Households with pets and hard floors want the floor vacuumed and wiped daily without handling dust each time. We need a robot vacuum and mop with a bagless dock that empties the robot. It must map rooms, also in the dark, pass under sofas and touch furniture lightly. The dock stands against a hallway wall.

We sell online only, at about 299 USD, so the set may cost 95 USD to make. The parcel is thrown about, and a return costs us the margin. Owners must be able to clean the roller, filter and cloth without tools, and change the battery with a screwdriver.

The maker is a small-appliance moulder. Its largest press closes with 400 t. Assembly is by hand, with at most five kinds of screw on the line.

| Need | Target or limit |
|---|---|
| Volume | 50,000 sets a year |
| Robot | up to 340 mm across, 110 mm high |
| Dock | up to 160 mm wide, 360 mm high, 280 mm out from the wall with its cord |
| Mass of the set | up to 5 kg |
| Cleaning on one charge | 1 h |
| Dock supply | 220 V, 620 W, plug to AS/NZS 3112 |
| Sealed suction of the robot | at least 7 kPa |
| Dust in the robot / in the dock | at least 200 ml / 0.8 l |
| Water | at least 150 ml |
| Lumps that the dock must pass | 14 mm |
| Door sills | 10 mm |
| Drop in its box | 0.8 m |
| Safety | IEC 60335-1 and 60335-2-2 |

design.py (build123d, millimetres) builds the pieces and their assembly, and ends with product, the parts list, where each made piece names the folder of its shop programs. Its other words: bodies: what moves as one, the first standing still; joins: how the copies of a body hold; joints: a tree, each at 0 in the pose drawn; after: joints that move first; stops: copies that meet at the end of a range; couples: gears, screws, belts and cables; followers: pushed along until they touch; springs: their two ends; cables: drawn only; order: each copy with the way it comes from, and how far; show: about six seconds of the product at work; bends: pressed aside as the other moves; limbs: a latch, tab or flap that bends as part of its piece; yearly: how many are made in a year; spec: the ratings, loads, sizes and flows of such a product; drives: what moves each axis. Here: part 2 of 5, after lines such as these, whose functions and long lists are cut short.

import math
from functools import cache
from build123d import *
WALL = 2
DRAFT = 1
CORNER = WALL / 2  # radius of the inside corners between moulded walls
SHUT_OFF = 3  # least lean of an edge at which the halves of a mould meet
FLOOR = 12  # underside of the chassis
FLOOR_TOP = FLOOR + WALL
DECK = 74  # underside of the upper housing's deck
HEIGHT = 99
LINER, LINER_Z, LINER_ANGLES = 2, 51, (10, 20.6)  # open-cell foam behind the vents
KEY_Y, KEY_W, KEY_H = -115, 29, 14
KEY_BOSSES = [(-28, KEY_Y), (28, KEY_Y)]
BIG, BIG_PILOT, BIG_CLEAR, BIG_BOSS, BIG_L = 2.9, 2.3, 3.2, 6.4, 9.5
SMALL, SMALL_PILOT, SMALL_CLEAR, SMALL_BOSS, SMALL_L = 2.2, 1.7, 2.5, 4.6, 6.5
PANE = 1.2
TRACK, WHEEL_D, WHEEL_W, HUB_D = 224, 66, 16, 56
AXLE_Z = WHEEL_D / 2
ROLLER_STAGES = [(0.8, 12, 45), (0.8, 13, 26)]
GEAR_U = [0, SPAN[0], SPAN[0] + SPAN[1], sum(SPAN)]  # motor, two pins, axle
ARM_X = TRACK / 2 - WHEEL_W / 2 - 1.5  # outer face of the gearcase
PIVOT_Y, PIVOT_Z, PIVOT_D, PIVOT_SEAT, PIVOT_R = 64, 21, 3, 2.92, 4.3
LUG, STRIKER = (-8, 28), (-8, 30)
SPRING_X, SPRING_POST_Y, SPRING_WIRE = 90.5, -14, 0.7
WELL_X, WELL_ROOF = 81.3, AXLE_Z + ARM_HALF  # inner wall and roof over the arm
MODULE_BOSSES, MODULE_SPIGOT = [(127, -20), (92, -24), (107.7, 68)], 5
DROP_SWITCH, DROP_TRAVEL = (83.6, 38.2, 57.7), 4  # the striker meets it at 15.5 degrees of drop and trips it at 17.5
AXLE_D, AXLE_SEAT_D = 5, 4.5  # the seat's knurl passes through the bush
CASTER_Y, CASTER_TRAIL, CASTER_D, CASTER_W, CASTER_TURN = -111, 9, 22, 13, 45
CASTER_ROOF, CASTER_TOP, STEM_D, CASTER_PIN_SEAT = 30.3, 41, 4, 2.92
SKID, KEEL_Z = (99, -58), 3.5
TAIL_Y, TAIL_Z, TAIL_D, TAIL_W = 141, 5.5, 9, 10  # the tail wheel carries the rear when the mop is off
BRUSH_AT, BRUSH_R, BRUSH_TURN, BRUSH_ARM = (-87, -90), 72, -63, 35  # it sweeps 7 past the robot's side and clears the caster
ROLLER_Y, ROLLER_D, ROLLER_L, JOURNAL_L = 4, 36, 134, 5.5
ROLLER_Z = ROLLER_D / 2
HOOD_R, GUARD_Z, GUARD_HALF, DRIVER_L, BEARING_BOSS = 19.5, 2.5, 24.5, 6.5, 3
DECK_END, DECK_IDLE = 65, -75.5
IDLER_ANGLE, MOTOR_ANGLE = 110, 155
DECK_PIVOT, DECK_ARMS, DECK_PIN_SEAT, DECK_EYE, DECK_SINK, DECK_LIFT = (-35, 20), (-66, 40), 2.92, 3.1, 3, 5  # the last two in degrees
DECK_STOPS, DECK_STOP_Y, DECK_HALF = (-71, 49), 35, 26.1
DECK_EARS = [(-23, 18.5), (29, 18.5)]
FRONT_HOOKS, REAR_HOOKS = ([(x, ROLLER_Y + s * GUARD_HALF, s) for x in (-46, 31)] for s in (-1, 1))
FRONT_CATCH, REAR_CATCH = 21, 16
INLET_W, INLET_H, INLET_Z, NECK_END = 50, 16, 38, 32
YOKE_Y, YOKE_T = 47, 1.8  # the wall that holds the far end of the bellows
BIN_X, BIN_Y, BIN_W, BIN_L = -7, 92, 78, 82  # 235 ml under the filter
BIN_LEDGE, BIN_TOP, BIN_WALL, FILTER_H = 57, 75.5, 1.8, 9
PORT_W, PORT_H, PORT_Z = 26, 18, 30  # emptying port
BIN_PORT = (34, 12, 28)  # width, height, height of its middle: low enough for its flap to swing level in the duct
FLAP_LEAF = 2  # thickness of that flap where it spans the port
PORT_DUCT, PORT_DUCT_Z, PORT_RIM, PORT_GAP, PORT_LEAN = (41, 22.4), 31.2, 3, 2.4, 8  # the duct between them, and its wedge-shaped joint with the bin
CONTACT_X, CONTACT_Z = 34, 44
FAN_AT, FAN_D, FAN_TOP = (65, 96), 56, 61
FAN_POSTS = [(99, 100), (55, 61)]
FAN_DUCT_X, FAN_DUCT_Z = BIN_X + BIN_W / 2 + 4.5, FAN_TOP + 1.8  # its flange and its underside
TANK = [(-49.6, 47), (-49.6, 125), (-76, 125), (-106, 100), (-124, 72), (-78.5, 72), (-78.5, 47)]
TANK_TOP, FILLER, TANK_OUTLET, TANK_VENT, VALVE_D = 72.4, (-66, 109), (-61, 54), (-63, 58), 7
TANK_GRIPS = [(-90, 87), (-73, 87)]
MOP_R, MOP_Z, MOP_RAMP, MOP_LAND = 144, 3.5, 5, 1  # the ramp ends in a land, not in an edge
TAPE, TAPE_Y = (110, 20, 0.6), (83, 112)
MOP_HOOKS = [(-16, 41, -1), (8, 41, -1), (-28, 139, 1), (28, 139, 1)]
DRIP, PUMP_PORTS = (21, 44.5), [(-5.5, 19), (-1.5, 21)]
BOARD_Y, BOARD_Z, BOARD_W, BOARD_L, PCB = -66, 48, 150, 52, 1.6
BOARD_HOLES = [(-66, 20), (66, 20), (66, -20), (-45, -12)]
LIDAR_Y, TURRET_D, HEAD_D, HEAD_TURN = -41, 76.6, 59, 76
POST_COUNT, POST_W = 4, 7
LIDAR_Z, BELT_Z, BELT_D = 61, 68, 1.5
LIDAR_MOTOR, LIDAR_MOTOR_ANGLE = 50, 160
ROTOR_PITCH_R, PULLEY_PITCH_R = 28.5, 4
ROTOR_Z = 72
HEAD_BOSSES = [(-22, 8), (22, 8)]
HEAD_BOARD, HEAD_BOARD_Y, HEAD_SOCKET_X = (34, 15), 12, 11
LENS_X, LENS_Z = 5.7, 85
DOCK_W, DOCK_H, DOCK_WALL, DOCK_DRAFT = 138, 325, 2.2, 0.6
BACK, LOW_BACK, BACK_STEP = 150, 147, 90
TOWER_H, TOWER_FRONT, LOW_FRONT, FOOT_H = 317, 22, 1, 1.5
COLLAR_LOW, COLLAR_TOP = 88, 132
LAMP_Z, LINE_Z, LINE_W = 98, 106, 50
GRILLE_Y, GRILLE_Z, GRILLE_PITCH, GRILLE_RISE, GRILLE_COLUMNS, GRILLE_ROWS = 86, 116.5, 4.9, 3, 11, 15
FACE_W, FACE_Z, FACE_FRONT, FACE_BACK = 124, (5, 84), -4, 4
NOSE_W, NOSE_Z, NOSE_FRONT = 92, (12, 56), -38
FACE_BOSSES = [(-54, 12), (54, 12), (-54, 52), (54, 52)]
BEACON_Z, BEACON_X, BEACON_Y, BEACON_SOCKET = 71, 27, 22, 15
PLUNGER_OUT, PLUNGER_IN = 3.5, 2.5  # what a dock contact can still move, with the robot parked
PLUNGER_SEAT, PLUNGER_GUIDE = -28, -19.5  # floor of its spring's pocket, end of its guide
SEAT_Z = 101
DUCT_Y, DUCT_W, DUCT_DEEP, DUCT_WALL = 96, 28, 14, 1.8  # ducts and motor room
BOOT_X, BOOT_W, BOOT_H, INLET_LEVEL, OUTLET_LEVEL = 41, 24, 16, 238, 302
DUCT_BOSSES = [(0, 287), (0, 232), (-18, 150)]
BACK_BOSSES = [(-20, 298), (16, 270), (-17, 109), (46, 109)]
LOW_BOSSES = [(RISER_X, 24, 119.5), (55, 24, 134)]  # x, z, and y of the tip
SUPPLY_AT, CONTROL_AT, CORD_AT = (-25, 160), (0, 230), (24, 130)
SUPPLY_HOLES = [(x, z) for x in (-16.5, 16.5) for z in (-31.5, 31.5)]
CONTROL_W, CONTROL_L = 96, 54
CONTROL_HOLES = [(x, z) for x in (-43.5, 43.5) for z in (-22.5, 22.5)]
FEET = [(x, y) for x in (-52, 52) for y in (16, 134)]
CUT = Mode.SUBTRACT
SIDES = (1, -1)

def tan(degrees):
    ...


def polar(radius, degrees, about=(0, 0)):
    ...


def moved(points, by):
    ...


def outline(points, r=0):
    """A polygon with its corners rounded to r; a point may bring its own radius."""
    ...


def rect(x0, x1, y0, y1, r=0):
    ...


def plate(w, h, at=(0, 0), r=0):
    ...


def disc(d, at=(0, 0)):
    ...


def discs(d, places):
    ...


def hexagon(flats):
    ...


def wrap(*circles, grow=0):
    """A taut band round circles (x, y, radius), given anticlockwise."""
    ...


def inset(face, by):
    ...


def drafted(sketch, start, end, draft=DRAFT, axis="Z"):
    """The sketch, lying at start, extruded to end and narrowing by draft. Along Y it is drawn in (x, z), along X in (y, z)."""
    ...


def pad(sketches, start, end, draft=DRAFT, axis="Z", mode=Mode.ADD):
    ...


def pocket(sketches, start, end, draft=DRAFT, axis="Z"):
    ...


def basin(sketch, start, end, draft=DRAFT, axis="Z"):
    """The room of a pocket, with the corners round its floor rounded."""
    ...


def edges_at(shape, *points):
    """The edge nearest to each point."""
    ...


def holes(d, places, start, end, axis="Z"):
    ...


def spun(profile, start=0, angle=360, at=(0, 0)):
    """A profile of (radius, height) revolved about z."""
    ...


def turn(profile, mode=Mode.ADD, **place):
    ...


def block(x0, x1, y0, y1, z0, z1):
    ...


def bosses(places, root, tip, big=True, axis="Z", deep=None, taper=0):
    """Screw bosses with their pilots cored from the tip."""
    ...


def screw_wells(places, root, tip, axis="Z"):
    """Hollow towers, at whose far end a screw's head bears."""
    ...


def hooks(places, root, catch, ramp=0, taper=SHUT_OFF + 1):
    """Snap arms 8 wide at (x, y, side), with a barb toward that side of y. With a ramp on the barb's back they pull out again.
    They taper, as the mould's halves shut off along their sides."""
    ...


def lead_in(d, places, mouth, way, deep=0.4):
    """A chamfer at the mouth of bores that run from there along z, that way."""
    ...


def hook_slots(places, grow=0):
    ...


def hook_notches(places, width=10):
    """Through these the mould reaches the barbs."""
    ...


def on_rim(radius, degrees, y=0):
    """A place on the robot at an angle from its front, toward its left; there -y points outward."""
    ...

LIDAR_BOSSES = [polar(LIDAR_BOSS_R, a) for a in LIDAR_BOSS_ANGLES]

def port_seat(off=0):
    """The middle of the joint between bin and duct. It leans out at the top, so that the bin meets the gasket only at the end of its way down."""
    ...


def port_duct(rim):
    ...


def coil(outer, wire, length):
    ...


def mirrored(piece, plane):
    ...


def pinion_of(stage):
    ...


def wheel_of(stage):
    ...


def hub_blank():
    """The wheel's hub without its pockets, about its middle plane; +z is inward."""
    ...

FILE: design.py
def make_wheel_hub():
    half = WHEEL_W / 2
    with BuildPart() as hub:
        add(hub_blank())
        pocket(disc(HUB_D - 4), half, WALL - half)
        pad(disc(10), WALL - half, half - 0.2)
        pad([Rot(0, 0, 60 * k) * rect(4, HUB_D / 2 - 1.5, -0.8, 0.8) for k in range(6)], WALL - half, half - 4)
        holes(AXLE_D - 0.06, [(0, 0)], half, 1.5 - half)
        pocket(disc(AXLE_D + 0.5), half, 1.2)  # lead-in
    return hub.part


def make_tyre():
    lugs, root, half = 20, WHEEL_D / 2 - 1.8, WHEEL_W / 2
    lug = disc(WHEEL_D) & outline([(root - 1, -3.2), (root - 1, 3.2), (WHEEL_D / 2 + 1, 2.2), (WHEEL_D / 2 + 1, -2.2)])
    with BuildPart() as tyre:
        for s in SIDES:
            pad(disc(2 * root), 0, s * half)
            pad([Rot(0, 0, (k + (s < 0) / 2) * 360 / lugs) * lug for k in range(lugs)], 0, s * half)
        add(hub_blank(), mode=CUT)
    return tyre.part


def wheel_well(grow):
    """The room round the left wheel and its arm, or with grow the housing's outside."""
    out = TRACK / 2 + WHEEL_W / 2 + 3
    arch = outline([(-36 - grow, FLOOR_TOP), (36 + grow, FLOOR_TOP), (35 + grow, WHEEL_D + 2 + grow, 30 + grow), (-35 - grow, WHEEL_D + 2 + grow, 30 + grow)])
    over_wheel = (drafted(rect(ARM_X - 0.5 - grow, out + grow, -45, 45), FLOOR_TOP, 75) & drafted(arch, 90, 135, 0, "X")).solid()
    over_arm = drafted(rect(WELL_X - grow, ARM_X + 1.2 + grow, -20 - grow, 69 + grow), FLOOR_TOP, WELL_ROOF + grow)
    over_wheel = over_wheel.fillet(CORNER + grow, [e for e in over_wheel.edges() if e.center().Z > FLOOR_TOP + 1 and e.bounding_box().size.X < 5])
    return over_wheel + over_arm.fillet(CORNER + grow, [e for e in over_arm.edges() if e.center().Z > FLOOR_TOP + 1])


@cache
def make_left_wheel_housing():
    roof = WELL_ROOF + WALL
    with BuildPart() as housing:
        add(wheel_well(WALL))
        pad(discs(BIG_BOSS + 0.4, MODULE_BOSSES), FLOOR_TOP, 24.5)
        add(wheel_well(0), mode=CUT)
        pad(discs(MODULE_SPIGOT, MODULE_BOSSES), FLOOR_TOP, FLOOR_TOP - 0.8, 15)  # these locate it in the chassis
        holes(BIG_PILOT, MODULE_BOSSES, FLOOR_TOP - 0.8, 23)
        lead_in(BIG_PILOT, MODULE_BOSSES, FLOOR_TOP - 0.8, 1, 0.6)
        pocket(outline([(29.2, FLOOR_TOP), (61.7, FLOOR_TOP), (60, 46.5, 12), (31.3, 46.5, 12)]), ARM_X + 0.3, 130, 0, "X")  # the motor swings here
        pocket(rect(WELL_X + 0.8, 96.5, 34, 63, 2), WELL_ROOF - CORNER, roof, 0)  # and the lug here
        pad(disc(4, (SPRING_X, SPRING_POST_Y)), AXLE_Z + LUG[1] + 4, roof, -DRAFT)
        gusset = outline(moved([(0, 0), (9, 0), (2.5, 5.5), (0, 5.5)], (SPRING_POST_Y, roof)))
        add(drafted(gusset, 80, 100, 0, "X") & drafted(plate(1.4, 20, (SPRING_X, SPRING_POST_Y)), roof, roof + 6))  # braces the post against the spring
        x, y, _ = DROP_SWITCH
        pad(rect(x - 3.2, x + 3.2, y - 11.8, y - 10), WELL_ROOF, roof + 5, 0.6)  # seat of the drop switch
        pad(rect(x + 3, x + 4.2, y - 11.8, y - 5), roof, roof + 1.5, 0)
        holes(PIVOT_SEAT, [(PIVOT_Y, PIVOT_Z)], 70, ARM_X + 3.3, "X")
    return housing.part


def make_right_wheel_housing():
    return mirrored(make_left_wheel_housing(), Plane.YZ)


SPRING_ENDS = (SPRING_POST_Y - 2.1 - SPRING_WIRE / 2, GEAR_U[3] - LUG[0] + 2 + SPRING_WIRE / 2)  # its loops pass behind post and lug
WHEEL_COIL = dict(outer=6.5, wire=SPRING_WIRE, length=SPRING_ENDS[1] - SPRING_ENDS[0])


def make_suspension_spring():
    return coil(**WHEEL_COIL)


# ---------------------------------------------------------------- caster; its wheel trails toward -y
def make_caster_fork():
    axle, cheek = CASTER_D / 2, CASTER_W / 2 + 0.3
    with BuildPart() as fork:
        turn([(0, 23.5), (18.4, 23.5, CORNER), (18.7, 13), (20.5, 13), (20.2, 25.5, CORNER + WALL), (4.3, 25.5, CORNER), (4.2, CASTER_ROOF), (0, CASTER_ROOF)])
        pocket(plate(2 * cheek + 1.7, 12, (0, -20)), 13, 21, SHUT_OFF + 0.5)
        side = outline([(-16, 23.5), (-CASTER_TRAIL - 4, KEEL_Z, 3), (-CASTER_TRAIL + 5, KEEL_Z, 3), (17.6, 13), (17.8, 23.5)])  # the cheeks run ahead as keels, which ride up a step
        section = [(-1.5, 25, 0), (-1.5, 23.5, 0), (-0.22, 23.5, CORNER), (0, KEEL_Z - 0.5, 0), (2.2, KEEL_Z - 0.5, 0), (2.42, 23.5, CORNER), (3.7, 23.5, 0), (3.7, 25, 0)]
        for s in SIDES:
            add(drafted(side, s * 5, s * 12, 0, "X") & drafted(outline([(s * (cheek + u), z, r) for u, z, r in section]), -20, 20, 0, "Y"))
        holes(CASTER_PIN_SEAT, [(-CASTER_TRAIL, axle)], -12, 12, "X")
        holes(STEM_D - 0.05, [(0, 0)], 23.5, CASTER_ROOF)
    return fork.part


CASTER_HUB = CASTER_W - 0.5  # the side play takes what is left of the gate


def make_caster_wheel():
    r, half = CASTER_D / 2, CASTER_W / 2
    with BuildPart() as wheel:
        side = [(1.65, CASTER_HUB / 2), (3.2, CASTER_HUB / 2), (3.4, 1), (7.7, 1), (8, half - 0.6), (r - 1.5, half - 0.6), (r - 0.3, 3)]
        turn([(1.55, 0)] + side + [(r, 0)] + [(x, -z) for x, z in side[::-1]])
    return wheel.part


def make_tail_wheel():
    r, half = TAIL_D / 2, TAIL_W / 2
    with BuildPart() as wheel:
        side = [(1.65, half), (r - 1, half), (r - 0.2, half - 1.2)]
        turn([(1.55, 0)] + side + [(r, 0)] + [(x, -z) for x, z in side[::-1]])
    return wheel.part


STEM_PROFILE = [(0, 22.2), (3.2, 22.2), (3.5, 22.5), (3.5, 23.5), (2, 23.5), (2, 43.2), (1.7, 43.5), (0, 43.5)]
STEM_GROOVE, STEM_KNURL = (3.2, CASTER_TOP + 0.1, CASTER_TOP + 0.75), (24.5, 29.5)


def make_caster_stem():
    d, low, high = STEM_GROOVE
    with BuildPart() as stem:
        turn(STEM_PROFILE)
        turn([(d / 2, low), (3, low), (3, high), (d / 2, high)], CUT)
    return stem.part


# ---------------------------------------------------------------- side brush
TUFT_D, TUFT_DEEP, TUFT_Z = 2.9, 6, 6


def brush_hub_blank():
    with BuildPart() as hub:
        turn([(0, 3.6), (9, 3.6), (12, 6), (12, 8), (5.6, 8), (5.5, FLOOR_TOP - 0.3), (0, FLOOR_TOP - 0.3)])
        for k in range(3):
            arm = Rot(0, 0, 120 * k)
            add(arm * drafted(outline(moved([(2.2, 0), (1.5, 1.3), (-1.5, 1.3), (-2.2, 0), (-1.5, -1.3), (1.5, -1.3)], (0, TUFT_Z))), 9, BRUSH_ARM - 7, 0, "X"))
            add(arm * drafted(disc(4.8, (0, TUFT_Z)), BRUSH_ARM - 8, BRUSH_ARM, 0, "X"))
        pocket(plate(6.1, 6.1), FLOOR_TOP, 8.3, 0)
        holes(5, [(0, 0)], 3.6, 6.3)
        holes(SMALL_CLEAR, [(0, 0)], 4, 9)
    return hub.part


def make_brush_hub():
    with BuildPart() as hub:
        add(brush_hub_blank())
        add([Rot(0, 0, 120 * k) * drafted(disc(TUFT_D, (0, TUFT_Z)), BRUSH_ARM - TUFT_DEEP, BRUSH_ARM, 0, "X") for k in range(3)], mode=CUT)
    return hub.part


def make_bristle_tuft():
    rows = [(BRUSH_ARM, 2.4, 2.2, TUFT_Z), (BRUSH_ARM + 12, 4.2, 2.4, 4), (BRUSH_ARM + 26, 7, 2, 1.7), (BRUSH_R, 11, 1.6, 0.8)]  # place, width, thickness, height
    with BuildPart() as tuft:
        for x, wide, thick, z in rows:
            with BuildSketch(Plane.YZ.offset(x)):
                with Locations((0, z)):
                    RectangleRounded(wide, thick, 0.7)
        loft()
        pad(disc(TUFT_D - 0.06, (0, TUFT_Z)), BRUSH_ARM - TUFT_DEEP, BRUSH_ARM, 0, "X")
        pocket([Pos(BRUSH_ARM + 4, 0) * Rot(0, 0, a) * rect(16, 45, -0.2, 0.2) for a in (-3.6, 0, 3.6)], -1, 8, 0)
    return tuft.part


# ---------------------------------------------------------------- roller deck; its gearcase is drawn in (y, z), z from the deck's end
ROLLER_AT = (ROLLER_Y, ROLLER_Z)
IDLER_AT = polar(ROLLER_STAGES[1][0] * sum(ROLLER_STAGES[1][1:]) / 2, IDLER_ANGLE, ROLLER_AT)
IDLER_GATE_R = 3.4
ROLLER_MOTOR_AT = polar(ROLLER_STAGES[0][0] * sum(ROLLER_STAGES[0][1:]) / 2, MOTOR_ANGLE, IDLER_AT)
ROLLER_MOTOR_SCREWS = [polar(8, MOTOR_ANGLE + a, ROLLER_MOTOR_AT) for a in (90, -90)]
ROLLER_COVER_SCREWS = [polar(11.8, MOTOR_ANGLE, ROLLER_MOTOR_AT), (17.6, 20.6)]
ROLLER_CASE_DEEP = 10.8


def arch(radius):
    foot, shoulder = radius + 0.25, [polar(radius, a, ROLLER_AT) for a in (3, 90, 177)]
    feet = [(ROLLER_Y - foot, FLOOR_TOP), (ROLLER_Y + foot, FLOOR_TOP)]
    return Face(Wire([Edge.make_three_point_arc(*shoulder), Edge.make_line(shoulder[2], feet[0]), Edge.make_line(*feet), Edge.make_line(feet[1], shoulder[0])]))


def hood(grow):
    return drafted(arch(HOOD_R + grow), -90, DECK_END, 0, "X") & drafted(rect(DECK_IDLE - grow, 90, -40, 40), FLOOR_TOP, 45)


def neck(grow, wider=0):
    return plate(INLET_W + 2 * grow + wider, INLET_H + 2 * grow, (BIN_X, INLET_Z), 3 + grow)


def deck_level(z, degrees):
    """The height, at the deck's stops, that comes to z when the deck rises by that angle."""
    y0, z0 = DECK_PIVOT
    return z0 + (z - z0 - (DECK_STOP_Y - y0) * math.sin(math.radians(degrees))) / math.cos(math.radians(degrees))


def make_roller_deck():
    y0, z0 = DECK_PIVOT
    near, far = ROLLER_Y - DECK_HALF, ROLLER_Y + DECK_HALF
    with BuildPart() as deck:
        add(hood(WALL))
        add(drafted(neck(1.6), NECK_END, 0, -DRAFT, "Y") & drafted(rect(-60, 60, ROLLER_Y - WALL - 0.5, 60), FLOOR_TOP, 60))
        pad(outline([(near, FLOOR_TOP), (far, FLOOR_TOP), (far, REAR_CATCH - 0.05), (ROLLER_Y, REAR_CATCH + 0.5), (near, REAR_CATCH - 0.05)]), DECK_IDLE - WALL, DECK_END, 0, "X")
        pad(hook_slots(FRONT_HOOKS, 1.3), FLOOR_TOP, FRONT_CATCH)
        # arms to the pins, and ears that rest on the chassis when the robot is lifted
        rest = deck_level(FLOOR_TOP, -DECK_SINK)
        side = outline([(y0 - 3.5, z0 - 3.5), (near - 1.5, z0 - 3.5), (near, FLOOR_TOP), (far, FLOOR_TOP), (far + 0.6, rest), (DECK_STOP_Y, rest), (DECK_STOP_Y, z0 + 3.5), (y0 - 3.5, z0 + 3.5)])
        ribs = [rect(x - 1.55, x + 1.55, y0 - 3.5, ROLLER_Y) for x in DECK_ARMS] + [rect(x - 1.3, x + 1.3, ROLLER_Y, DECK_STOP_Y) for x in DECK_STOPS]
        add([drafted(rib, FLOOR_TOP, z0 + 3.5) & drafted(side, -90, 90, 0, "X") for rib in ribs])
        (front, z), (rear, _) = DECK_EARS
        ears = outline([(front - 3.3, FLOOR_TOP), (rear + 3.3, FLOOR_TOP), (rear + 3.15, z + 3.2, 3), (front - 3.15, z + 3.2, 3)])
        add(drafted(ears, 0, DECK_END, 0, "X") & drafted(rect(DECK_END - 10.7, 90, -40, 40), FLOOR_TOP, 30))
        room = hood(0).solid()
        add(room.fillet(CORNER, [edge for edge in room.faces().sort_by(Axis.X)[0].edges() if edge.center().Z > FLOOR_TOP + 0.1]), mode=CUT)
        fillet(edges_at(deck.part, *[(BIN_X, ROLLER_Y + s * (HOOD_R + WALL), REAR_CATCH) for s in SIDES]), CORNER)
        pocket(neck(0), NECK_END, ROLLER_Y, DRAFT, "Y")
        pocket(hook_slots(FRONT_HOOKS + REAR_HOOKS), FRONT_CATCH, FLOOR_TOP, -DRAFT)
        for x in DECK_ARMS:
            holes(DECK_EYE, [DECK_PIVOT], x - 2, x + 2, "X")
        holes(BIG_PILOT, DECK_EARS, DECK_END, DECK_END - 9, "X")
        pad(rect(DECK_IDLE - WALL - 0.7, DECK_IDLE, ROLLER_Y - 16, ROLLER_Y + 16), FLOOR_TOP, ROLLER_Z + 11, SHUT_OFF + 1)  # a leaning face for the mould's shut-off
        pocket(plate(10, 10.4, (DECK_IDLE - 2, ROLLER_Y)), FLOOR_TOP, ROLLER_Z + 5)  # seat of the end cap
    return deck.part


def roller_case_outline(grow=0):
    return wrap((*ROLLER_AT, 13.6), (*ROLLER_COVER_SCREWS[1], 3.6), (*IDLER_AT, 21), (*ROLLER_MOTOR_AT, 15), grow=grow)


def make_roller_gearcase():
    with BuildPart() as case:
        pad(roller_case_outline(), WALL, ROLLER_CASE_DEEP)
        pad([roller_case_outline(), arch(HOOD_R + WALL), wrap(*[(*at, 4) for at in DECK_EARS])], 0, WALL, 0)
        pocket(roller_case_outline(-1.6), ROLLER_CASE_DEEP, WALL)
        bosses(ROLLER_COVER_SCREWS, WALL, ROLLER_CASE_DEEP, big=False, deep=8)
        # seat of the sealed 6702 bearing: six ribs grip the outer ring, and the lip behind the shoulder keeps hair out
        pad(disc(25.6, ROLLER_AT), 0, -BEARING_BOSS, 0)
        pocket(disc(21.7, ROLLER_AT), WALL, WALL - 4)
        pad([Pos(*ROLLER_AT) * Rot(0, 0, 60 * k) * rect(10, 11.5, -1.5, 1.5) for k in range(6)], WALL - 4, WALL, 0)
        holes(20.91, [ROLLER_AT], WALL, WALL - 4)
        lead_in(20.91, [ROLLER_AT], WALL, -1)
        holes(19, [ROLLER_AT], 0, WALL - 4.25)
        holes(15.4, [ROLLER_AT], 0, -BEARING_BOSS)
        pad(disc(6, IDLER_AT), 0, -0.9, 0)
        holes(2.95, [IDLER_AT], 0.2, WALL)  # blind, as in the cover
        pocket(disc(2 * IDLER_GATE_R + 2, IDLER_AT) - disc(2 * IDLER_GATE_R - 2, IDLER_AT), WALL, WALL - 0.5, 0)  # the idler's gate runs free in this groove
        holes(10.1, [ROLLER_MOTOR_AT], 0, WALL)
        holes(2.8, ROLLER_MOTOR_SCREWS, 0, WALL)
        holes(BIG_CLEAR, DECK_EARS, 0, WALL)
    return case.part


def make_roller_gear_cover():
    with BuildPart() as cover:
        pad(roller_case_outline(-0.15), ROLLER_CASE_DEEP, ROLLER_CASE_DEEP + 1.5, 0)
        pad(disc(3, polar(7, IDLER_ANGLE + 180, ROLLER_AT)), ROLLER_CASE_DEEP, 6.7)  # keeps the drive gear in
        pad(disc(6, IDLER_AT), ROLLER_CASE_DEEP + 1.5, 13.4, 0)
        holes(3.02, [IDLER_AT], ROLLER_CASE_DEEP, 12.3)
        holes(SMALL_CLEAR, ROLLER_COVER_SCREWS, ROLLER_CASE_DEEP, 13)
    return cover.part


def make_roller_pinion():
    with BuildPart() as pinion:
        pad(pinion_of(ROLLER_STAGES[0]), 6.5, 10.5, 0)
        holes(2.25, [(0, 0)], 6.5, 9.5)  # blind: the shaft's end sets its height
        lead_in(2.25, [(0, 0)], 6.5, 1)
    return pinion.part


def make_roller_idler():
    with BuildPart() as gear:
        pad(pinion_of(ROLLER_STAGES[1]), 2.2, 7, 0)
        pad(wheel_of(ROLLER_STAGES[0]), 7, 10.4, 0)
        pocket(disc(30), 10.4, 9, 0)
        pad(disc(7), 9, 10.6, 0)
        holes(3.08, [(0, 0)], 2.2, 10.6)
    return gear.part


def make_roller_drive_gear():
    with BuildPart() as gear:
        pad(wheel_of(ROLLER_STAGES[1]), 2.2, 6.5, 0)
        pad(disc(16.6), 2.2, WALL, 0)  # shoulder for the bearing's inner ring
        pad(disc(14.6), WALL, -BEARING_BOSS - 0.3)
        pad([Rot(0, 0, 60 * k) * rect(7, 7.6, -1.2, 1.2) & disc(15.09) for k in range(6)], WALL, WALL - 3.6, 0)  # ribs grip it
        pad(hexagon(12), -BEARING_BOSS - 0.3, -BEARING_BOSS - DRIVER_L, 11)  # tapered, so that the roller tilts out
        pocket(disc(10.4), 6.5, -BEARING_BOSS - 3.5, 4)
    return gear.part


def roller_cone():
    """The roller's core, from its driven end along +z."""
    return drafted(disc(18), 0, ROLLER_L, 0.75)


def make_roller_core():
    with BuildPart() as core:
        add(roller_cone())
        pocket(hexagon(12.2), 0, ROLLER_L - WALL, 0.75)
        pad(disc(5), ROLLER_L, ROLLER_L + JOURNAL_L, 0.75)
    return core.part


def make_roller_sleeve():
    blade = outline([(9, -1.3), (ROLLER_D / 2, -0.5), (ROLLER_D / 2 - 0.05, 0.5), (9, 1.3)])
    with BuildPart() as sleeve:
        pad([disc(21)] + [Rot(0, 0, 120 * k) * blade for k in range(3)] + [Rot(0, 0, 120 * k + 60) * rect(9, 12.5, -2.5, 2.5) for k in range(3)], 1, ROLLER_L - 1, 0)
        pocket([Rot(0, 0, 120 * k + 60) * rect(10.5, 13, -1.2, 1.2) for k in range(3)], 1, ROLLER_L - 1, 0)
        add(roller_cone(), mode=CUT)
    return sleeve.part


def make_bristle_strip():
    with BuildPart() as strip:
        pad(rect(10.5, 12.5, -1.2, 1.2), 2, ROLLER_L - 2, 0)
        pad([plate(1.8, 4, (0, ROLLER_L / 2 + 6.8 * k)) for k in range(-9, 10)], 12.5, ROLLER_D / 2, 0, "X")
    return strip.part


def make_roller_end_cap():
    with BuildPart() as cap:
        pad(disc(18), 0, 1.3, 0)
        pad(plate(10, 10, r=1), 1.3, JOURNAL_L - 0.2, 0)
        holes(5.15, [(0, 0)], 0, JOURNAL_L)
    return cap.part

def make_roller_guard():
    """Its front is a ramp that stays inside the tyres' outline, so that a step meets the tyres first."""
    low, x0, x1 = GUARD_Z, DECK_IDLE - 3, DECK_END - 0.5
    near, far = ROLLER_Y - GUARD_HALF, ROLLER_Y + GUARD_HALF
    ramp = outline([(ROLLER_Y - 15, low), (40, low), (40, 22), (ROLLER_Y - 35, 22), (ROLLER_Y - 35, low + 16)])
    with BuildPart() as guard:
        add(drafted(outline([(x0, near, 3), (x1, near), (x1, far), (x0, far, 3)]), FLOOR_TOP, 0) & drafted(ramp, -90, 90, 0, "X"))
        add(drafted(rect(x0 + 1.6, x1 + 2, near + 1.5, far - 1.5, 1.5), FLOOR_TOP, 0) & drafted(inset(ramp, 1.6), -90, 90, 0, "X"), mode=CUT)
        pocket(outline([(x1, FLOOR_TOP), (x1 - FLOOR_TOP * tan(SHUT_OFF + 1), 0), (x1 + 2, 0)]), -40, 40, 0, "Y")  # the open end leans
        pocket(rect(DECK_IDLE + 2, x1 - 1.9, ROLLER_Y - 14, ROLLER_Y + 14, 1), low, low + 1.6, 0)
        for places, free, root, catch in ((FRONT_HOOKS, 12.2, 10.6, FRONT_CATCH), (REAR_HOOKS, low + 1.6, low + 1.6, REAR_CATCH)):
            pocket([plate(14.2, 5.2, (x, y - s * 0.2)) for x, y, s in places], FLOOR_TOP, free, SHUT_OFF + 1)
            pocket(hook_notches(places, 12.6), low, free, 0)
            hooks(places, root, catch + 0.05)
        pocket(plate(8, 10.4, (DECK_IDLE - 2, ROLLER_Y)), FLOOR_TOP, ROLLER_Z - 5)
        pad(plate(3.4, 8, (DECK_IDLE - 0.6, ROLLER_Y)), low + 1.6, ROLLER_Z - 5)  # holds the end cap up and the roller on its driver
        ear = deck_level(FLOOR, DECK_LIFT)
        pocket([plate(7, 5, (x, far)) for x in DECK_STOPS], FLOOR_TOP, ear, SHUT_OFF + 1)
        pad([rect(x - 1.2, x + 1.2, far - 1, DECK_STOP_Y) for x in DECK_STOPS], ear, low)  # these end the deck's rise
    return guard.part


def make_scraper_lip():
    """The ramp behind the roller, up which the dirt is swept."""
    section = [(10, 0), (12, 0), (16, 1), (21, 1), (21, GUARD_Z), (14, GUARD_Z), (10, 0.6)]
    with BuildPart() as lip:
        pad(outline(moved(section, (ROLLER_Y, 0))), DECK_IDLE + 2, DECK_END - 2, 0, "X")
    return lip.part


# ---------------------------------------------------------------- air and water in the robot
def bin_outline(grow):
    return plate(BIN_W + 2 * grow, BIN_L + 2 * grow, (BIN_X, BIN_Y), 8 + grow)


def bin_wall(side, z, depth=0):
    """A place on the bin's front (-1) or rear (1) wall, depth under its face, with z pointing out of the bin."""
    y = BIN_Y + side * (BIN_L / 2 - depth - (BIN_LEDGE - z) * tan(DRAFT))
    return Pos(0, y, z) * Rot(-side * DRAFT, 0, 0) * Plane((0, 0, 0), x_dir=(-side, 0, 0), z_dir=(0, side, 0)).location


def bin_room():
    return basin(bin_outline(-BIN_WALL), BIN_LEDGE, FLOOR_TOP + BIN_WALL) + drafted(bin_outline(0), BIN_LEDGE, BIN_TOP, -DRAFT)


FLAPS = [(-1, BIN_X, INLET_Z, INLET_W, INLET_H), (1, 0, BIN_PORT[2], *BIN_PORT[:2])]
COVER_NIBS = [BIN_X - 18, BIN_X + 18]
BIN_OUTLET = (FAN_AT[1] - 20, FAN_AT[1] + 20, BIN_LEDGE + FILTER_H)


def flap_studs(width, height):
    return [(s * width / 3, height / 2 + 3.5) for s in SIDES]


def make_dust_bin():
    with BuildPart() as bin_:
        pad(bin_outline(0), BIN_LEDGE, FLOOR_TOP + 1.4)
        pad(bin_outline(-(BIN_LEDGE - FLOOR_TOP - 1.4) * tan(DRAFT)), FLOOR_TOP + 1.4, FLOOR_TOP, 35)  # lead-in past bellows and gaskets
        rear, side_x = BIN_Y + BIN_L / 2 - 1.5, BIN_X + BIN_W / 2
        frame = drafted(port_duct(PORT_RIM), rear, rear + 8, DRAFT, "Y") - drafted(port_duct(0), rear, rear + 8, -DRAFT, "Y")
        add(frame - port_seat() * block(-26, 26, -20, 20, 0, 12))
        step = BIN_LEDGE - BIN_WALL
        add(drafted(outline([(side_x - 1, step - 4.5), (side_x + BIN_WALL, step), (side_x - 1, step)]), 0, 150, 0, "Y")
            & drafted(plate(20, 50, (side_x, FAN_AT[1])), step, step - 5))  # ramp for the fan duct's gasket
        pad(bin_outline(BIN_WALL), BIN_LEDGE - BIN_WALL, BIN_TOP, -DRAFT)
        add(bin_room(), mode=CUT)
        for side, x, z, width, height in FLAPS:
            pocket([plate(width, height, (x, z), 3)] + discs(2.5, moved(flap_studs(width, height), (x, z))), BIN_Y, BIN_Y + side * 50, 0, "Y")
        add([Pos(BIN_X, 0) * bin_wall(-1, INLET_Z) * drafted(disc(3.9, at), -0.72, 1, 0) for at in flap_studs(INLET_W, INLET_H)], mode=CUT)  # the barbs lie flush
        pocket([plate(8.6, 2, (x, 71.6)) for x in COVER_NIBS], BIN_Y - 50, BIN_Y + 50, 0, "Y")
        pocket(rect(BIN_X + 30, BIN_X + 50, BIN_OUTLET[0] - 0.4, BIN_OUTLET[1] + 0.4), BIN_TOP, BIN_OUTLET[2], SHUT_OFF + 0.5)
    return bin_.part


def make_bin_cover():
    low = BIN_LEDGE + FILTER_H
    with BuildPart() as cover:
        pad(bin_outline(0.2), BIN_TOP, low)
        add(basin(bin_outline(-1.6), low, BIN_TOP - 1.6), mode=CUT)
        pocket(rect(BIN_X + 30, BIN_X + 50, *BIN_OUTLET[:2]), low, BIN_TOP - 1.6)
        pad(rect(BIN_X + 35, BIN_X + BIN_W / 2 + 2, BIN_OUTLET[0] + 0.2, BIN_OUTLET[1] - 0.2), BIN_TOP, BIN_TOP - 1.6, 0)
        pad(plate(1.6, 39.6, (BIN_X + BIN_W / 2 + 1.2, FAN_AT[1])), BIN_TOP - 1.6, BIN_TOP - 3.4, 0)  # the duct's gasket bears here
        for s in SIDES:
            nib = [(-0.5, 70.7), (0.2, 70.7), (0.85, 71.8), (0.85, 72.15), (0.22, 72.6), (0.22, BIN_TOP), (-0.5, BIN_TOP)]
            for x in COVER_NIBS:
                pad(outline([(BIN_Y + s * (BIN_L / 2 + u), z) for u, z in nib]), x - 4, x + 4, 0, "X")
        grips = [(BIN_X - 16, BIN_Y + s * 11) for s in SIDES]
        pad([plate(31, 19, at, 6) for at in grips], BIN_TOP - 1.6, BIN_TOP - 6.1)
        add([basin(plate(28, 16, at, 4.5), BIN_TOP, BIN_TOP - 4.5) for at in grips], mode=CUT)
        fillet(edges_at(cover.part, *[(x + 15.5, y, BIN_TOP - 1.6) for x, y in grips]), CORNER)
    return cover.part


def flap(width, height, stud, neck_l):
    """A valve sheet on two barbed studs, which stand toward that side of z."""
    with BuildPart() as sheet:
        pad(rect(-width / 2 - 2, width / 2 + 2, -height / 2 - 1.3, height / 2 + 6, 2), 0, -stud * 0.8, 0)
        pad(discs(2.5, flap_studs(width, height)), 0, stud * neck_l, 0)
        pad(discs(3.6, flap_studs(width, height)), stud * neck_l, stud * (neck_l + 0.7), 35)
    return sheet.part


def make_inlet_flap():
    return flap(INLET_W, INLET_H, 1, BIN_WALL - 0.7)


def make_emptying_flap():
    """Its leaf is thick, so that the fan can't draw it through the port; the thin strip above is its hinge."""
    width, height, _ = BIN_PORT
    with BuildPart() as valve:
        add(flap(width, height, -1, BIN_WALL + 0.1))
        pad(rect(-width / 2 - 1, width / 2 + 1, -height / 2 - 0.8, height / 2 - 1, 2), 0, FLAP_LEAF)
    return valve.part


def fluted(rows, wider=0):
    """A body along y whose section is the neck's, grown by each row's amount."""
    return [drafted(neck(a, wider), y0, y1, math.degrees(math.atan2(a - b, y1 - y0)), "Y") for (y0, a), (y1, b) in zip(rows, rows[1:]) if y1 > y0]


BOOT_LIP, BOOT_GROOVE_END = BIN_Y - BIN_L / 2 + 1.2, YOKE_Y + YOKE_T
BOOT_FOLDS = [(NECK_END, 1.15), (35.3, 6.1), (38.6, 1.1), (41.9, 6.1), (45.2, 1.1)]  # inside
BOOT_WALL, BOOT_SIDE = 1.8, 0.95  # square to the passage: the long walls bear the suction, the short ones shear as the deck floats


def boot_bore():
    return fluted([(NECK_END - 5, 1.15), *BOOT_FOLDS, (BOOT_GROOVE_END, 1.1), (BOOT_LIP, 4.6)])


def make_inlet_boot():
    """A thin bellows of 30 Shore A: its sleeve follows the deck, its groove sits in the yoke, and its lip seals on the bin."""
    with BuildPart() as boot:
        add(fluted([(NECK_END - 5, 3.2), (NECK_END, 3.2)]))
        add(fluted([(y, grow + BOOT_WALL) for y, grow in [*BOOT_FOLDS, (YOKE_Y - 1.2, 1.1)]], 2 * (BOOT_SIDE - BOOT_WALL)))
        add(fluted([(YOKE_Y - 1.2, 4.6), (YOKE_Y, 4.6), (YOKE_Y, 3), (BOOT_GROOVE_END, 3), (BOOT_GROOVE_END, 4.4), (BOOT_LIP, 5.8)]))
        add(boot_bore(), mode=CUT)
        add(bin_wall(-1, INLET_Z, 0.5) * block(-50, 50, -20, 20, -5, 0), mode=CUT)
    return boot.part


def gasket(width, height, rim, thick, r=2):
    with BuildPart() as frame:
        pad(plate(width + 2 * rim, height + 2 * rim, r=r + rim), 0, thick, 0)
        pocket(plate(width, height, r=r), 0, thick, 0)
    return frame.part


def make_port_gasket():
    return gasket(*PORT_DUCT, PORT_RIM, 3.5)


def fan_duct_outline(half, start):
    x, y = FAN_AT
    return outline([(start, y - half), (x + half, y - half, half - 1), (x + half, y + half, half - 1), (start, y + half)])


def fan_duct_bore(start):
    """The passage from the bin's outlet to the blower's eye, open from x = start."""
    x, y = FAN_AT
    bore = (drafted(plate(50, 7, (y, FAN_DUCT_Z + 5.9)), FAN_DUCT_X, x + 25, 0.6, "X") & drafted(wrap((x, y, 19.5), (0, y, 22.9)), FAN_TOP, DECK, 0)).solid()
    bore = bore.fillet(CORNER, [edge for edge in bore.edges() if edge.center().X > FAN_DUCT_X + 0.1 and edge.bounding_box().size.Z < 2])
    return bore + Solid.extrude(bore.faces().sort_by(Axis.X)[0], (start - FAN_DUCT_X, 0, 0))


def make_fan_duct():
    with BuildPart() as duct:
        pad(fan_duct_outline(22.8, FAN_DUCT_X + 1), FAN_DUCT_Z, DECK - 0.2)
        pad(plate(WALL, 48, (FAN_DUCT_X + WALL / 2, FAN_AT[1])), FAN_DUCT_Z, BIN_TOP, 0.6)
        pad([wrap((*at, 4.2), (*FAN_AT, 9)) for at in FAN_POSTS], FAN_DUCT_Z, FAN_DUCT_Z + WALL, 0)
        add(fan_duct_bore(0), mode=CUT)
        pocket(disc(28, FAN_AT), FAN_DUCT_Z, FAN_DUCT_Z + 4)
        holes(BIG_CLEAR, FAN_POSTS, FAN_DUCT_Z, FAN_DUCT_Z + WALL)
    return duct.part


def make_fan_gasket():
    with BuildPart() as sheet:
        pad(disc(44), 0, 2.5, 0)
        holes(28, [(0, 0)], 0, 2.5)
    return sheet.part


def make_duct_gasket():
    return gasket(40, 6, 3.5, 3.5, 1)


def make_fan_mount():
    with BuildPart() as mount:
        turn([(12, FLOOR_TOP), (18.4, FLOOR_TOP, CORNER + 0.5), (18.55, 25), (14.9, 25), (14.9, 18), (12, 18)])
    return mount.part


def make_silencer_foam():
    """Four of these line the two vents; the blower's outlet is free, and the shell is its plenum."""
    with BuildPart() as foam:
        pad(plate(27, 39, r=2), 0, LINER, 0)
    return foam.part


def tank_outline():
    return outline(TANK, 5)


def make_water_tank():
    """It lifts out beside the bin to be filled and rinsed; the valve in its floor then shuts."""
    with BuildPart() as tank:
        pad(tank_outline(), TANK_TOP, FLOOR_TOP)
        add(basin(inset(tank_outline(), 1.6), TANK_TOP, FLOOR_TOP + 1.6), mode=CUT)
        pocket(disc(VALVE_D + 1.6, TANK_OUTLET), FLOOR_TOP + 1.6, FLOOR_TOP + 1.6 + CORNER, 0)  # the valve's flange lies flat
        holes(VALVE_D, [TANK_OUTLET], FLOOR_TOP, FLOOR_TOP + 1.6)
    return tank.part


def make_tank_lid():
    with BuildPart() as lid:
        pad(tank_outline(), TANK_TOP, TANK_TOP + BIN_WALL, 0)
        pad([inset(tank_outline(), 1.75), disc(19, FILLER)], TANK_TOP, TANK_TOP - 2, 0)
        pocket(inset(tank_outline(), 3) - disc(19, FILLER), TANK_TOP - 2, TANK_TOP, 0)
        pocket(disc(16, FILLER), TANK_TOP - 2, TANK_TOP + BIN_WALL, DRAFT)
        pad([plate(16, 20, at, 5) for at in TANK_GRIPS], TANK_TOP, TANK_TOP - 5.5)
        add([basin(plate(13, 17, at, 3.5), TANK_TOP + BIN_WALL, TANK_TOP - 4) for at in TANK_GRIPS], mode=CUT)
        holes(VALVE_D, [TANK_VENT], TANK_TOP, TANK_TOP + BIN_WALL)
    return lid.part


def make_tank_plug():
    with BuildPart() as plug:
        turn([(0, -4.5), (7.6, -4.5), (8.15, -3.5), (8.15, 0), (10.5, 0), (10.5, 1.5), (6, 1.5), (6, -3), (1.7, -3), (1.5, 1.5), (0, 1.5)])  # with a stem to pull it by
    return plug.part


def mop_front():
    return outline([(-45, 41), (45, 41), (150, 117), (150, 160), (-150, 160), (-150, 117)])


def mop_outline(radius):
    return ((disc(2 * radius) & mop_front()) - plate(21, 20, (0, TAIL_Y + 3), 2)).face()


def make_mop_plate():
    """It pulls off downward by its rim; its front edge is a ramp."""
    top, high = MOP_Z + WALL, MOP_Z + MOP_RAMP
    ramp = drafted(mop_front(), MOP_Z, high, -45) - drafted(inset(mop_front(), 2.4), MOP_Z, high, -45)
    with BuildPart() as mop:
        pad(mop_outline(MOP_R), MOP_Z, top, 0)
        add(ramp & drafted(disc(2 * MOP_R), MOP_Z, high) & drafted(inset(mop_front(), MOP_LAND - MOP_RAMP), MOP_Z, high, 0))
        relief = rect(-73, -28, 30, 66)  # clears the sump
        pocket(relief, top, high, -SHUT_OFF - 1)
        pocket(relief - inset(mop_front(), MOP_LAND - WALL), MOP_Z, top, 0)
        pocket(hook_notches(MOP_HOOKS), MOP_Z, high, 0)
        pocket([plate(TAPE[0] + 0.4, TAPE[1] + 0.4, (0, y)) for y in TAPE_Y], MOP_Z, MOP_Z + TAPE[2], 0)
        hooks(MOP_HOOKS, top, FLOOR_TOP + 0.05, ramp=0.8)
        pad([plate(1.4, 50, (x, 100)) for x in (-70, -15, 15, 70)] + [on_rim(MOP_R - 1.6, s * 131) * plate(12, 1.6) for s in SIDES], top, FLOOR)
        # an open channel spreads the water over three holes
        pad([rect(-63, 63, 65, 71), plate(7, 27, (DRIP[0], 54.8))], top, top + 2.5, 0)
        pocket([rect(-61.7, 61.7, 66.3, 69.7), plate(4.4, 25.4, (DRIP[0], 55.2))], top + 2.5, top, 0)
        holes(2, [(x, 68) for x in (-58, 0, 58)], MOP_Z, top)
    return mop.part


def make_mop_cloth():
    with BuildPart() as cloth:
        pad(mop_outline(MOP_R - 8), 0, MOP_Z, 0)
    return cloth.part


# ---------------------------------------------------------------- lidar, about its own axis
LIDAR_MOTOR_AT = polar(LIDAR_MOTOR, LIDAR_MOTOR_ANGLE)
LIDAR_MOTOR_SCREWS = [polar(8.5, LIDAR_MOTOR_ANGLE + a, LIDAR_MOTOR_AT) for a in (90, -90)]
LIDAR_BEARING_Z = LIDAR_Z + 3
ENCODER_R, ENCODER_TEETH = 22, 15
COIL_LEAD = (-5, 0)


def turret_room():
    return spun([(0, ROTOR_Z), (TURRET_D / 2 - 2.2, ROTOR_Z), (TURRET_D / 2 - 2.9, HEIGHT - 3), (0, HEIGHT - 3)], start=90)


def turret_windows():
    """The cutters of the windows between the posts, the front one first."""
    span = 2 * TURRET_D / 2 * math.sin(math.radians(180 / POST_COUNT)) - POST_W * math.cos(math.radians(180 / POST_COUNT))
    return [Rot(0, 0, a) * drafted(plate(span, 12.5, (0, 86.4), 3), -25, -70, 0, "Y") for a in range(0, 360, 360 // POST_COUNT)]


def make_turret():
    r = TURRET_D / 2
    with BuildPart() as turret:
        turn([(0, ROTOR_Z), (r + 0.2, ROTOR_Z), (r - 0.5, HEIGHT - 2.2), (r - 1.5, HEIGHT - 1), (0, HEIGHT - 1)], start=90)
        pad([disc(TURRET_D + 4)] + [wrap((*at, 5.4), (0, 0, 20)) for at in LIDAR_BOSSES], ROTOR_Z, DECK, 0)
        add(turret_room(), mode=CUT)
        holes(BIG_BOSS + 0.6, LIDAR_BOSSES, ROTOR_Z, DECK)
        add(turret_windows(), mode=CUT)
        pad(plate(56, 56, r=21), HEIGHT - 1, HEIGHT, 30)
    return turret.part


def make_lidar_base():
    top = LIDAR_Z + WALL
    tray = [(0, 0, 39.4), (*LIDAR_MOTOR_AT, 15)]
    with BuildPart() as base:
        pad(wrap(*tray), top, ROTOR_Z)
        pad([wrap(*tray)] + [wrap((*at, 4), (0, 0, 20)) for at in LIDAR_BOSSES], LIDAR_Z, top, 0)
        add(basin(wrap(*tray, grow=-1.7), ROTOR_Z, top), mode=CUT)
        # seat of the 6804 bearing: a shoulder and six ribs that grip the outer ring
        pad(disc(36.4), top, LIDAR_BEARING_Z + 6.5)
        fillet(edges_at(base.part, (18.2, 0, top)), CORNER)
        pocket(disc(32.8), LIDAR_BEARING_Z + 6.5, LIDAR_BEARING_Z)
        pad([Rot(0, 0, 60 * k) * rect(15.9, 17, -1.5, 1.5) for k in range(6)], LIDAR_BEARING_Z, LIDAR_BEARING_Z + 6, 0)
        holes(31.91, [(0, 0)], LIDAR_BEARING_Z, ROTOR_Z)
        lead_in(31.91, [(0, 0)], LIDAR_BEARING_Z + 6, -1, 0.7)
        holes(28.5, [(0, 0)], top, LIDAR_BEARING_Z)
        pad(disc(7), top, 69)  # carries the fixed coil, and in its bore the receiver of the head's data
        pocket(disc(4), LIDAR_Z, 69)
        holes(2.4, [COIL_LEAD], LIDAR_Z, top)
        step = 360 / ENCODER_TEETH
        add([spun([(ENCODER_R - 0.5, top), (ENCODER_R + 0.5, top), (ENCODER_R + 0.5, top + 3), (ENCODER_R - 0.5, top + 3)], step * k, step / (2 if k else 4)) for k in range(ENCODER_TEETH)])
        holes(6.1, [LIDAR_MOTOR_AT], LIDAR_Z, top)
        holes(2.2, LIDAR_MOTOR_SCREWS, LIDAR_Z, top)
        holes(BIG_CLEAR, LIDAR_BOSSES, LIDAR_Z, top)
    return base.part


def groove(pitch_r, rim):
    """The points of a belt groove, upward."""
    root = pitch_r - BELT_D / 2
    return [(rim, BELT_Z - 1.3), (root, BELT_Z - 0.4), (root, BELT_Z + 0.4), (rim, BELT_Z + 1.3)]


def make_lidar_rotor():
    r, top = HEAD_D / 2, ROTOR_Z + 1.6
    with BuildPart() as rotor:
        turn([(8.3, LIDAR_BEARING_Z), (9.6, LIDAR_BEARING_Z), (9.85, LIDAR_BEARING_Z + 7), (11.6, LIDAR_BEARING_Z + 7), (11.7, ROTOR_Z, CORNER), (26.2, ROTOR_Z, CORNER), (26.4, BELT_Z - 2.3),
              (r - 0.15, BELT_Z - 2.3), *groove(ROTOR_PITCH_R, r - 0.1), (r, top), (r - 1.7, top), (r - 1.8, top + 1.5), (r - 3, top + 1.5), (r - 3.1, top), (8.5, top)])
        pad([Rot(0, 0, 60 * k) * rect(9, 10.1, -1.2, 1.2) & disc(20.09) for k in range(6)], LIDAR_BEARING_Z + 1.5, LIDAR_BEARING_Z + 7, 0)  # ribs grip the inner ring
        holes(SMALL_CLEAR, HEAD_BOSSES, ROTOR_Z, top)
        holes(2, [(0, ENCODER_R)], ROTOR_Z, top)  # the fork's lead
        pad(discs(2.9, [(s * 15, -4) for s in SIDES]), top, top + 3, 0)
        pad([plate(3, 4.8, (s * HEAD_BOARD[0] / 2, HEAD_BOARD_Y + PCB / 2)) for s in SIDES], top, top + 5)  # the head board stands in these
        pocket(plate(HEAD_BOARD[0] + 0.2, PCB + 0.1, (0, HEAD_BOARD_Y + PCB / 2)), top, top + 5, -DRAFT)
    return rotor.part


def head_room():
    return basin(disc(HEAD_D - 3.2), ROTOR_Z + 1.6, HEIGHT - 6.1)


def make_lidar_hood():
    low = ROTOR_Z + 1.6
    with BuildPart() as hood_:
        pad(disc(HEAD_D), low, HEIGHT - 4.5)
        add(head_room(), mode=CUT)
        bosses(HEAD_BOSSES, HEIGHT - 6.1, low, big=False, deep=12, taper=0.6)
        pocket([outline([(x - 4.7, LENS_Z - 5, 4), (x + 4.7, LENS_Z - 5, 4), (x + 4.7, LENS_Z + 5.5, 1), (x - 4.7, LENS_Z + 5.5, 1)]) for x in (-LENS_X, LENS_X)], -15, -35, 0, "Y")
    return hood_.part


def make_lidar_pulley():
    rim = PULLEY_PITCH_R + 0.8
    with BuildPart() as pulley:
        turn([(0.975, BELT_Z - 3.8), (1.2, BELT_Z - 4.2), (2.6, BELT_Z - 4.2), (2.6, BELT_Z - 2.3), (rim, BELT_Z - 2.3), *groove(PULLEY_PITCH_R, rim), (rim, BELT_Z + 2.3),
              (0, BELT_Z + 2.3), (0, BELT_Z + 1), (0.975, BELT_Z + 1)])  # the bore is blind: the shaft's end sets its height
    return pulley.part


# ---------------------------------------------------------------- circuit boards, bare
def board(width, length, screws, clear, r=3):
    with BuildPart() as pcb:
        pad(plate(width, length, r=r), 0, PCB, 0)
        if screws:
            holes(clear, screws, 0, PCB)
    return pcb.part


BOARDS = {"main": (BOARD_W, BOARD_L, BOARD_HOLES, 3.2), "key": (64, 18, moved(KEY_BOSSES, (0, -KEY_Y)), 2.7),
          "control": (CONTROL_W, CONTROL_L, CONTROL_HOLES, 3.2), "beacon": (64, 16, [(-BEACON_X, 0), (BEACON_X, 0)], 2.7), "head": (*HEAD_BOARD, [], 0)}


def make_main_board():
    return board(*BOARDS["main"])


def make_key_board():
    return board(*BOARDS["key"])


def make_control_board():
    return board(*BOARDS["control"])


def make_head_board():
    return board(*BOARDS["head"])


def make_beacon_board():
    return board(*BOARDS["beacon"])


# ---------------------------------------------------------------- dock, about the canister's axis
COLLAR_R = DOCK_W / 2 - BACK * tan(DOCK_DRAFT)
CRADLE_R = COLLAR_R - DOCK_WALL
PORTS = [(-BOOT_X, INLET_LEVEL), (BOOT_X, OUTLET_LEVEL)]
PLUNGERS = [(s * CONTACT_X, CONTACT_Z) for s in SIDES]
BEACON_BOSSES = [(s * BEACON_X, BEACON_Z) for s in SIDES]
DOCK_WINDOW = (106, 25, (0, 70))


def tower_plan(less=0):
    return wrap((0, 0, COLLAR_R - less), (0, 300, COLLAR_R - less + 300 * tan(DOCK_DRAFT)))


def tower_room(w=DOCK_WALL):
    t = tan(DOCK_DRAFT)
    side = [(160, TOWER_H - w + 10 * t), (TOWER_FRONT + w, TOWER_H - w - 126 * t), (TOWER_FRONT + w, COLLAR_TOP), (-75, COLLAR_TOP), (-75, COLLAR_LOW + w + 81 * t),
            (FACE_BACK + w, COLLAR_LOW + w), (FACE_BACK + w, FOOT_H + w + 141 * t), (160, FOOT_H + w - 13 * t)]
    return (drafted(tower_plan(w), 0, 330, 0) & drafted(outline(side), -80, 80, 0, "X")) - drafted(disc(2 * (CRADLE_R + w) - 0.2), COLLAR_TOP, 330, 0)


def rounded_tower_room():
    room, w = tower_room().solid(), DOCK_WALL
    top, floor = TOWER_H - w, FOOT_H + w
    corners = [(0, COLLAR_R, top), (0, FACE_BACK + w, floor), (0, -CRADLE_R, COLLAR_LOW + w)]
    corners += [(s * CRADLE_R, y, z) for s in SIDES for y, z in ((100, top), (100, floor), (FACE_BACK + w, 50), (3, COLLAR_LOW + w))]
    return room.fillet(CORNER, edges_at(room, *corners))


def collar_mouth(less=0):
    """The collar's opening. Two lips make its sides spread toward the tower, as the mould's shut-off needs."""
    y = TOWER_FRONT + DOCK_WALL
    x = CRADLE_R + y * tan(DOCK_DRAFT) - less
    spread = 100 * tan(SHUT_OFF + 1)
    return (tower_plan(DOCK_WALL + less) & outline([(x - spread, y - 100), (x + spread, y + 100), (-x - spread, y + 100), (spread - x, y - 100)])).face()


def collar_arch():
    """The mould's core rises from the collar's front rim and leaves under the cradle, whose foot is arched for it"""
    return Solid.extrude(Pos(0, 0, COLLAR_TOP) * collar_mouth(), (0, 160, 160 * tan(SHUT_OFF)))


def grille():
    """Staggered holes that grow from the rim of the patch toward its middle."""
    found = []
    for row in range(GRILLE_ROWS):
        for k in range(GRILLE_COLUMNS - row % 2):
            across = k + row % 2 / 2
            from_rim = min(row, GRILLE_ROWS - 1 - row, 2 * across, 2 * (GRILLE_COLUMNS - 1 - across), 3)
            found.append(disc(1.6 + 0.4 * from_rim, (GRILLE_Y + across * GRILLE_PITCH, GRILLE_Z + row * GRILLE_RISE)))
    return found


def make_tower():
    t = tan(DOCK_DRAFT)
    side = [(BACK, TOWER_H), (TOWER_FRONT, TOWER_H - 128 * t, 4), (TOWER_FRONT, COLLAR_TOP, 2), (-75, COLLAR_TOP), (-75, COLLAR_LOW + 76 * t), (LOW_FRONT, COLLAR_LOW, 6),
            (LOW_FRONT, FOOT_H + 146 * t), (LOW_BACK, FOOT_H), (LOW_BACK, BACK_STEP - 2), (BACK, BACK_STEP + 1)]
    with BuildPart() as tower:
        pad(tower_plan(), 0, 330, 0)
        pad(outline(side), -80, 80, 0, "X", Mode.INTERSECT)
        fillet([e for e in tower.edges() if abs(e.center().X) > 60 and e.center().Z > TOWER_H - 2 and e.length > 100], 0.8)
        add(rounded_tower_room(), mode=CUT)
        pad(((tower_plan(1) - collar_mouth()) & rect(-70, 70, -30, TOWER_FRONT + DOCK_WALL)).faces(), COLLAR_TOP - WALL, COLLAR_TOP, 0)
        bosses(DUCT_BOSSES, CRADLE_R - 5, DUCT_Y - WALL, axis="Y", deep=10)
        pocket(disc(2 * CRADLE_R), COLLAR_TOP, 330, 0)
        add(collar_arch() & block(-70, 70, -70, 80, COLLAR_TOP, COLLAR_TOP + 10), mode=CUT)
        add(basin(rect(-CRADLE_R, CRADLE_R, FACE_Z[0] - 0.2 - CORNER, COLLAR_LOW - 0.3, 1.5), -6, FACE_BACK, DRAFT, "Y"), mode=CUT)
        pad([rect(x - 6, x + 6, 8, LOW_BACK) for x in {x for x, _ in FEET}], FOOT_H, FOOT_H + 2, 0)
        # runners for the canister's seat
        pad([outline([(x - 1.4, -59), (x + 1.4, -59), (x + 0.5, 42), (x - 0.5, 42)]) for x in (-30, 30)], COLLAR_LOW + 1.5, SEAT_Z, 0)
        # openings
        pocket([plate(DUCT_W + 1, 25, (0, PORT_Z), 1), plate(20, 9, (0, 54), 2), plate(68, 19, (0, BEACON_Z), 2)] + discs(SMALL_CLEAR, FACE_BOSSES), FACE_BACK, 8, 0, "Y")
        pocket([plate(BOOT_W + 7.2, BOOT_H + 7.2, at, 5) for at in PORTS], 20, 66, 0, "Y")
        holes(3.1, [(0, LAMP_Z)], -70, -60, "Y")
        add(drafted(plate(LINE_W, 0.8, (0, LINE_Z)), -70, -55, 0, "Y") - drafted(disc(2 * COLLAR_R - 0.8), 0, 330, 0), mode=CUT)  # fine line over the lamp
        pocket(grille(), 64, 70, 0, "X")
    return tower.part


def make_dock_back():
    half, low, high = DOCK_W / 2 - DOCK_WALL - 0.3, FOOT_H + DOCK_WALL + 0.3, TOWER_H - DOCK_WALL - 0.3
    side = [(BACK, high), (BACK - WALL, high), (BACK - WALL, BACK_STEP + 2), (LOW_BACK - WALL, BACK_STEP - 1), (LOW_BACK - WALL, low), (LOW_BACK, low), (LOW_BACK, BACK_STEP - 2), (BACK, BACK_STEP + 1)]
    with BuildPart() as back:
        pad(outline(side), -half, half, 0, "X")
        pad(rect(-half, half, low, high, CORNER), LOW_BACK - WALL, BACK, 0, "Y", Mode.INTERSECT)
        pad([rect(s * (half - 2), s * (half - 0.6), BACK_STEP + 4, high - 0.6) for s in SIDES] + [rect(2 - half, half - 2, high - 2, high - 0.6)], BACK - WALL, BACK - WALL - 2.5, DRAFT, "Y")
        pad([rect(s * (half - 2), s * (half - 0.6), low + 0.6, BACK_STEP - 2) for s in SIDES], LOW_BACK - WALL, LOW_BACK - WALL - 2.5, DRAFT, "Y")
        screw_wells(BACK_BOSSES, BACK, DUCT_Y + 10, "Y")
        for x, z, tip in LOW_BOSSES:
            screw_wells([(x, z)], LOW_BACK, tip, "Y")
        bosses(moved(SUPPLY_HOLES, SUPPLY_AT) + moved(CONTROL_HOLES, CONTROL_AT), BACK - WALL, BACK - 10.5, axis="Y", taper=0.6)
        pocket(disc(10, CORD_AT) & plate(12, 9, CORD_AT), BACK - 3, BACK, 0, "Y")  # strain relief 10 x 9
    return back.part


def face_body(less):
    half = FACE_W / 2 - less
    plan = outline([(-half, FACE_BACK), (0.2 - half, FACE_FRONT + less, 7 - less), (half - 0.2, FACE_FRONT + less, 7 - less), (half, FACE_BACK)])
    shell = drafted(plan, 0, 90, 0) & drafted(rect(-70, 70, FACE_Z[0] + less, FACE_Z[1] - less), FACE_BACK, FACE_FRONT - 1, DRAFT, "Y")
    nose = rect(less - NOSE_W / 2, NOSE_W / 2 - less, NOSE_Z[0] + less, NOSE_Z[1] - less, 6 - less)
    body = (shell + drafted(nose, FACE_FRONT + less, NOSE_FRONT + less, DRAFT, "Y")).solid()
    inside = [(0, NOSE_FRONT + less, NOSE_Z[0] + less), *[(0, FACE_FRONT + less, z) for z in (FACE_Z[0] + less, FACE_Z[1] - less)]]
    return body.fillet(CORNER, edges_at(body, *(inside if less else [(0, FACE_FRONT, NOSE_Z[0])])))


def make_dock_face():
    width, height, at = DOCK_WINDOW
    with BuildPart() as face:
        add(face_body(0))
        add(face_body(WALL), mode=CUT)
        pocket(plate(width, height, at, 2), FACE_FRONT, FACE_FRONT + 1, 0, "Y")
        pocket(plate(36, 14, (0, BEACON_Z), 2), FACE_FRONT, FACE_FRONT + WALL, 0, "Y")
        # a fin parts the beacon's left and right beams, which overlap only in a lane of 5 degrees to each side
        beacon = BEACON_Y - PCB
        pad(plate(1.7, 16, (0, BEACON_Z)), FACE_FRONT + 1, beacon - 0.2, 0.6, "Y")
        pad(discs(5.6, BEACON_BOSSES), beacon, FACE_FRONT + WALL - 0.5, -DRAFT, "Y")
        pocket(discs(2.8, BEACON_BOSSES), beacon - 6, FACE_FRONT, -DRAFT, "Y")
        holes(SMALL_PILOT, BEACON_BOSSES, beacon, beacon - 6, "Y")
        bosses(FACE_BOSSES, FACE_FRONT + WALL - 0.5, FACE_BACK, big=False, axis="Y", deep=6)
        pad(discs(9.6, PLUNGERS), NOSE_FRONT + WALL, PLUNGER_SEAT + 1.6, DRAFT, "Y")  # spring pockets and guides of the contacts
        pad(discs(7.4, PLUNGERS), PLUNGER_SEAT, PLUNGER_GUIDE, DRAFT, "Y")
        pocket(discs(6.3, PLUNGERS), NOSE_FRONT, PLUNGER_SEAT, DRAFT, "Y")
        pocket(discs(STEM_D + 0.15, PLUNGERS), PLUNGER_GUIDE, PLUNGER_SEAT, -0.6, "Y")
        pad(plate(DUCT_W + 3.2, 27.2, (0, PORT_Z), 1), NOSE_FRONT + WALL, NOSE_FRONT + WALL + 3, 0, "Y")  # socket of the nozzle duct
        pocket(plate(DUCT_W + 0.3, 24.3, (0, PORT_Z)), NOSE_FRONT + WALL + 3, NOSE_FRONT + WALL, 0, "Y")
        pocket(plate(PORT_W - 3.4, PORT_H, (0, PORT_Z), 2), NOSE_FRONT, NOSE_FRONT + WALL, 0, "Y")
    return face.part


def make_dock_window():
    width, height, _ = DOCK_WINDOW
    with BuildPart() as pane:
        pad(plate(width - 0.8, height - 0.4, r=1.8), 0, PANE, 0)  # its ends leave room for the gate
    return pane.part


def make_nozzle_seal():
    return gasket(PORT_W, PORT_H, 5.5, 5.5)


PLUNGER_Y = NOSE_FRONT - PLUNGER_IN  # the back of a dock contact's head
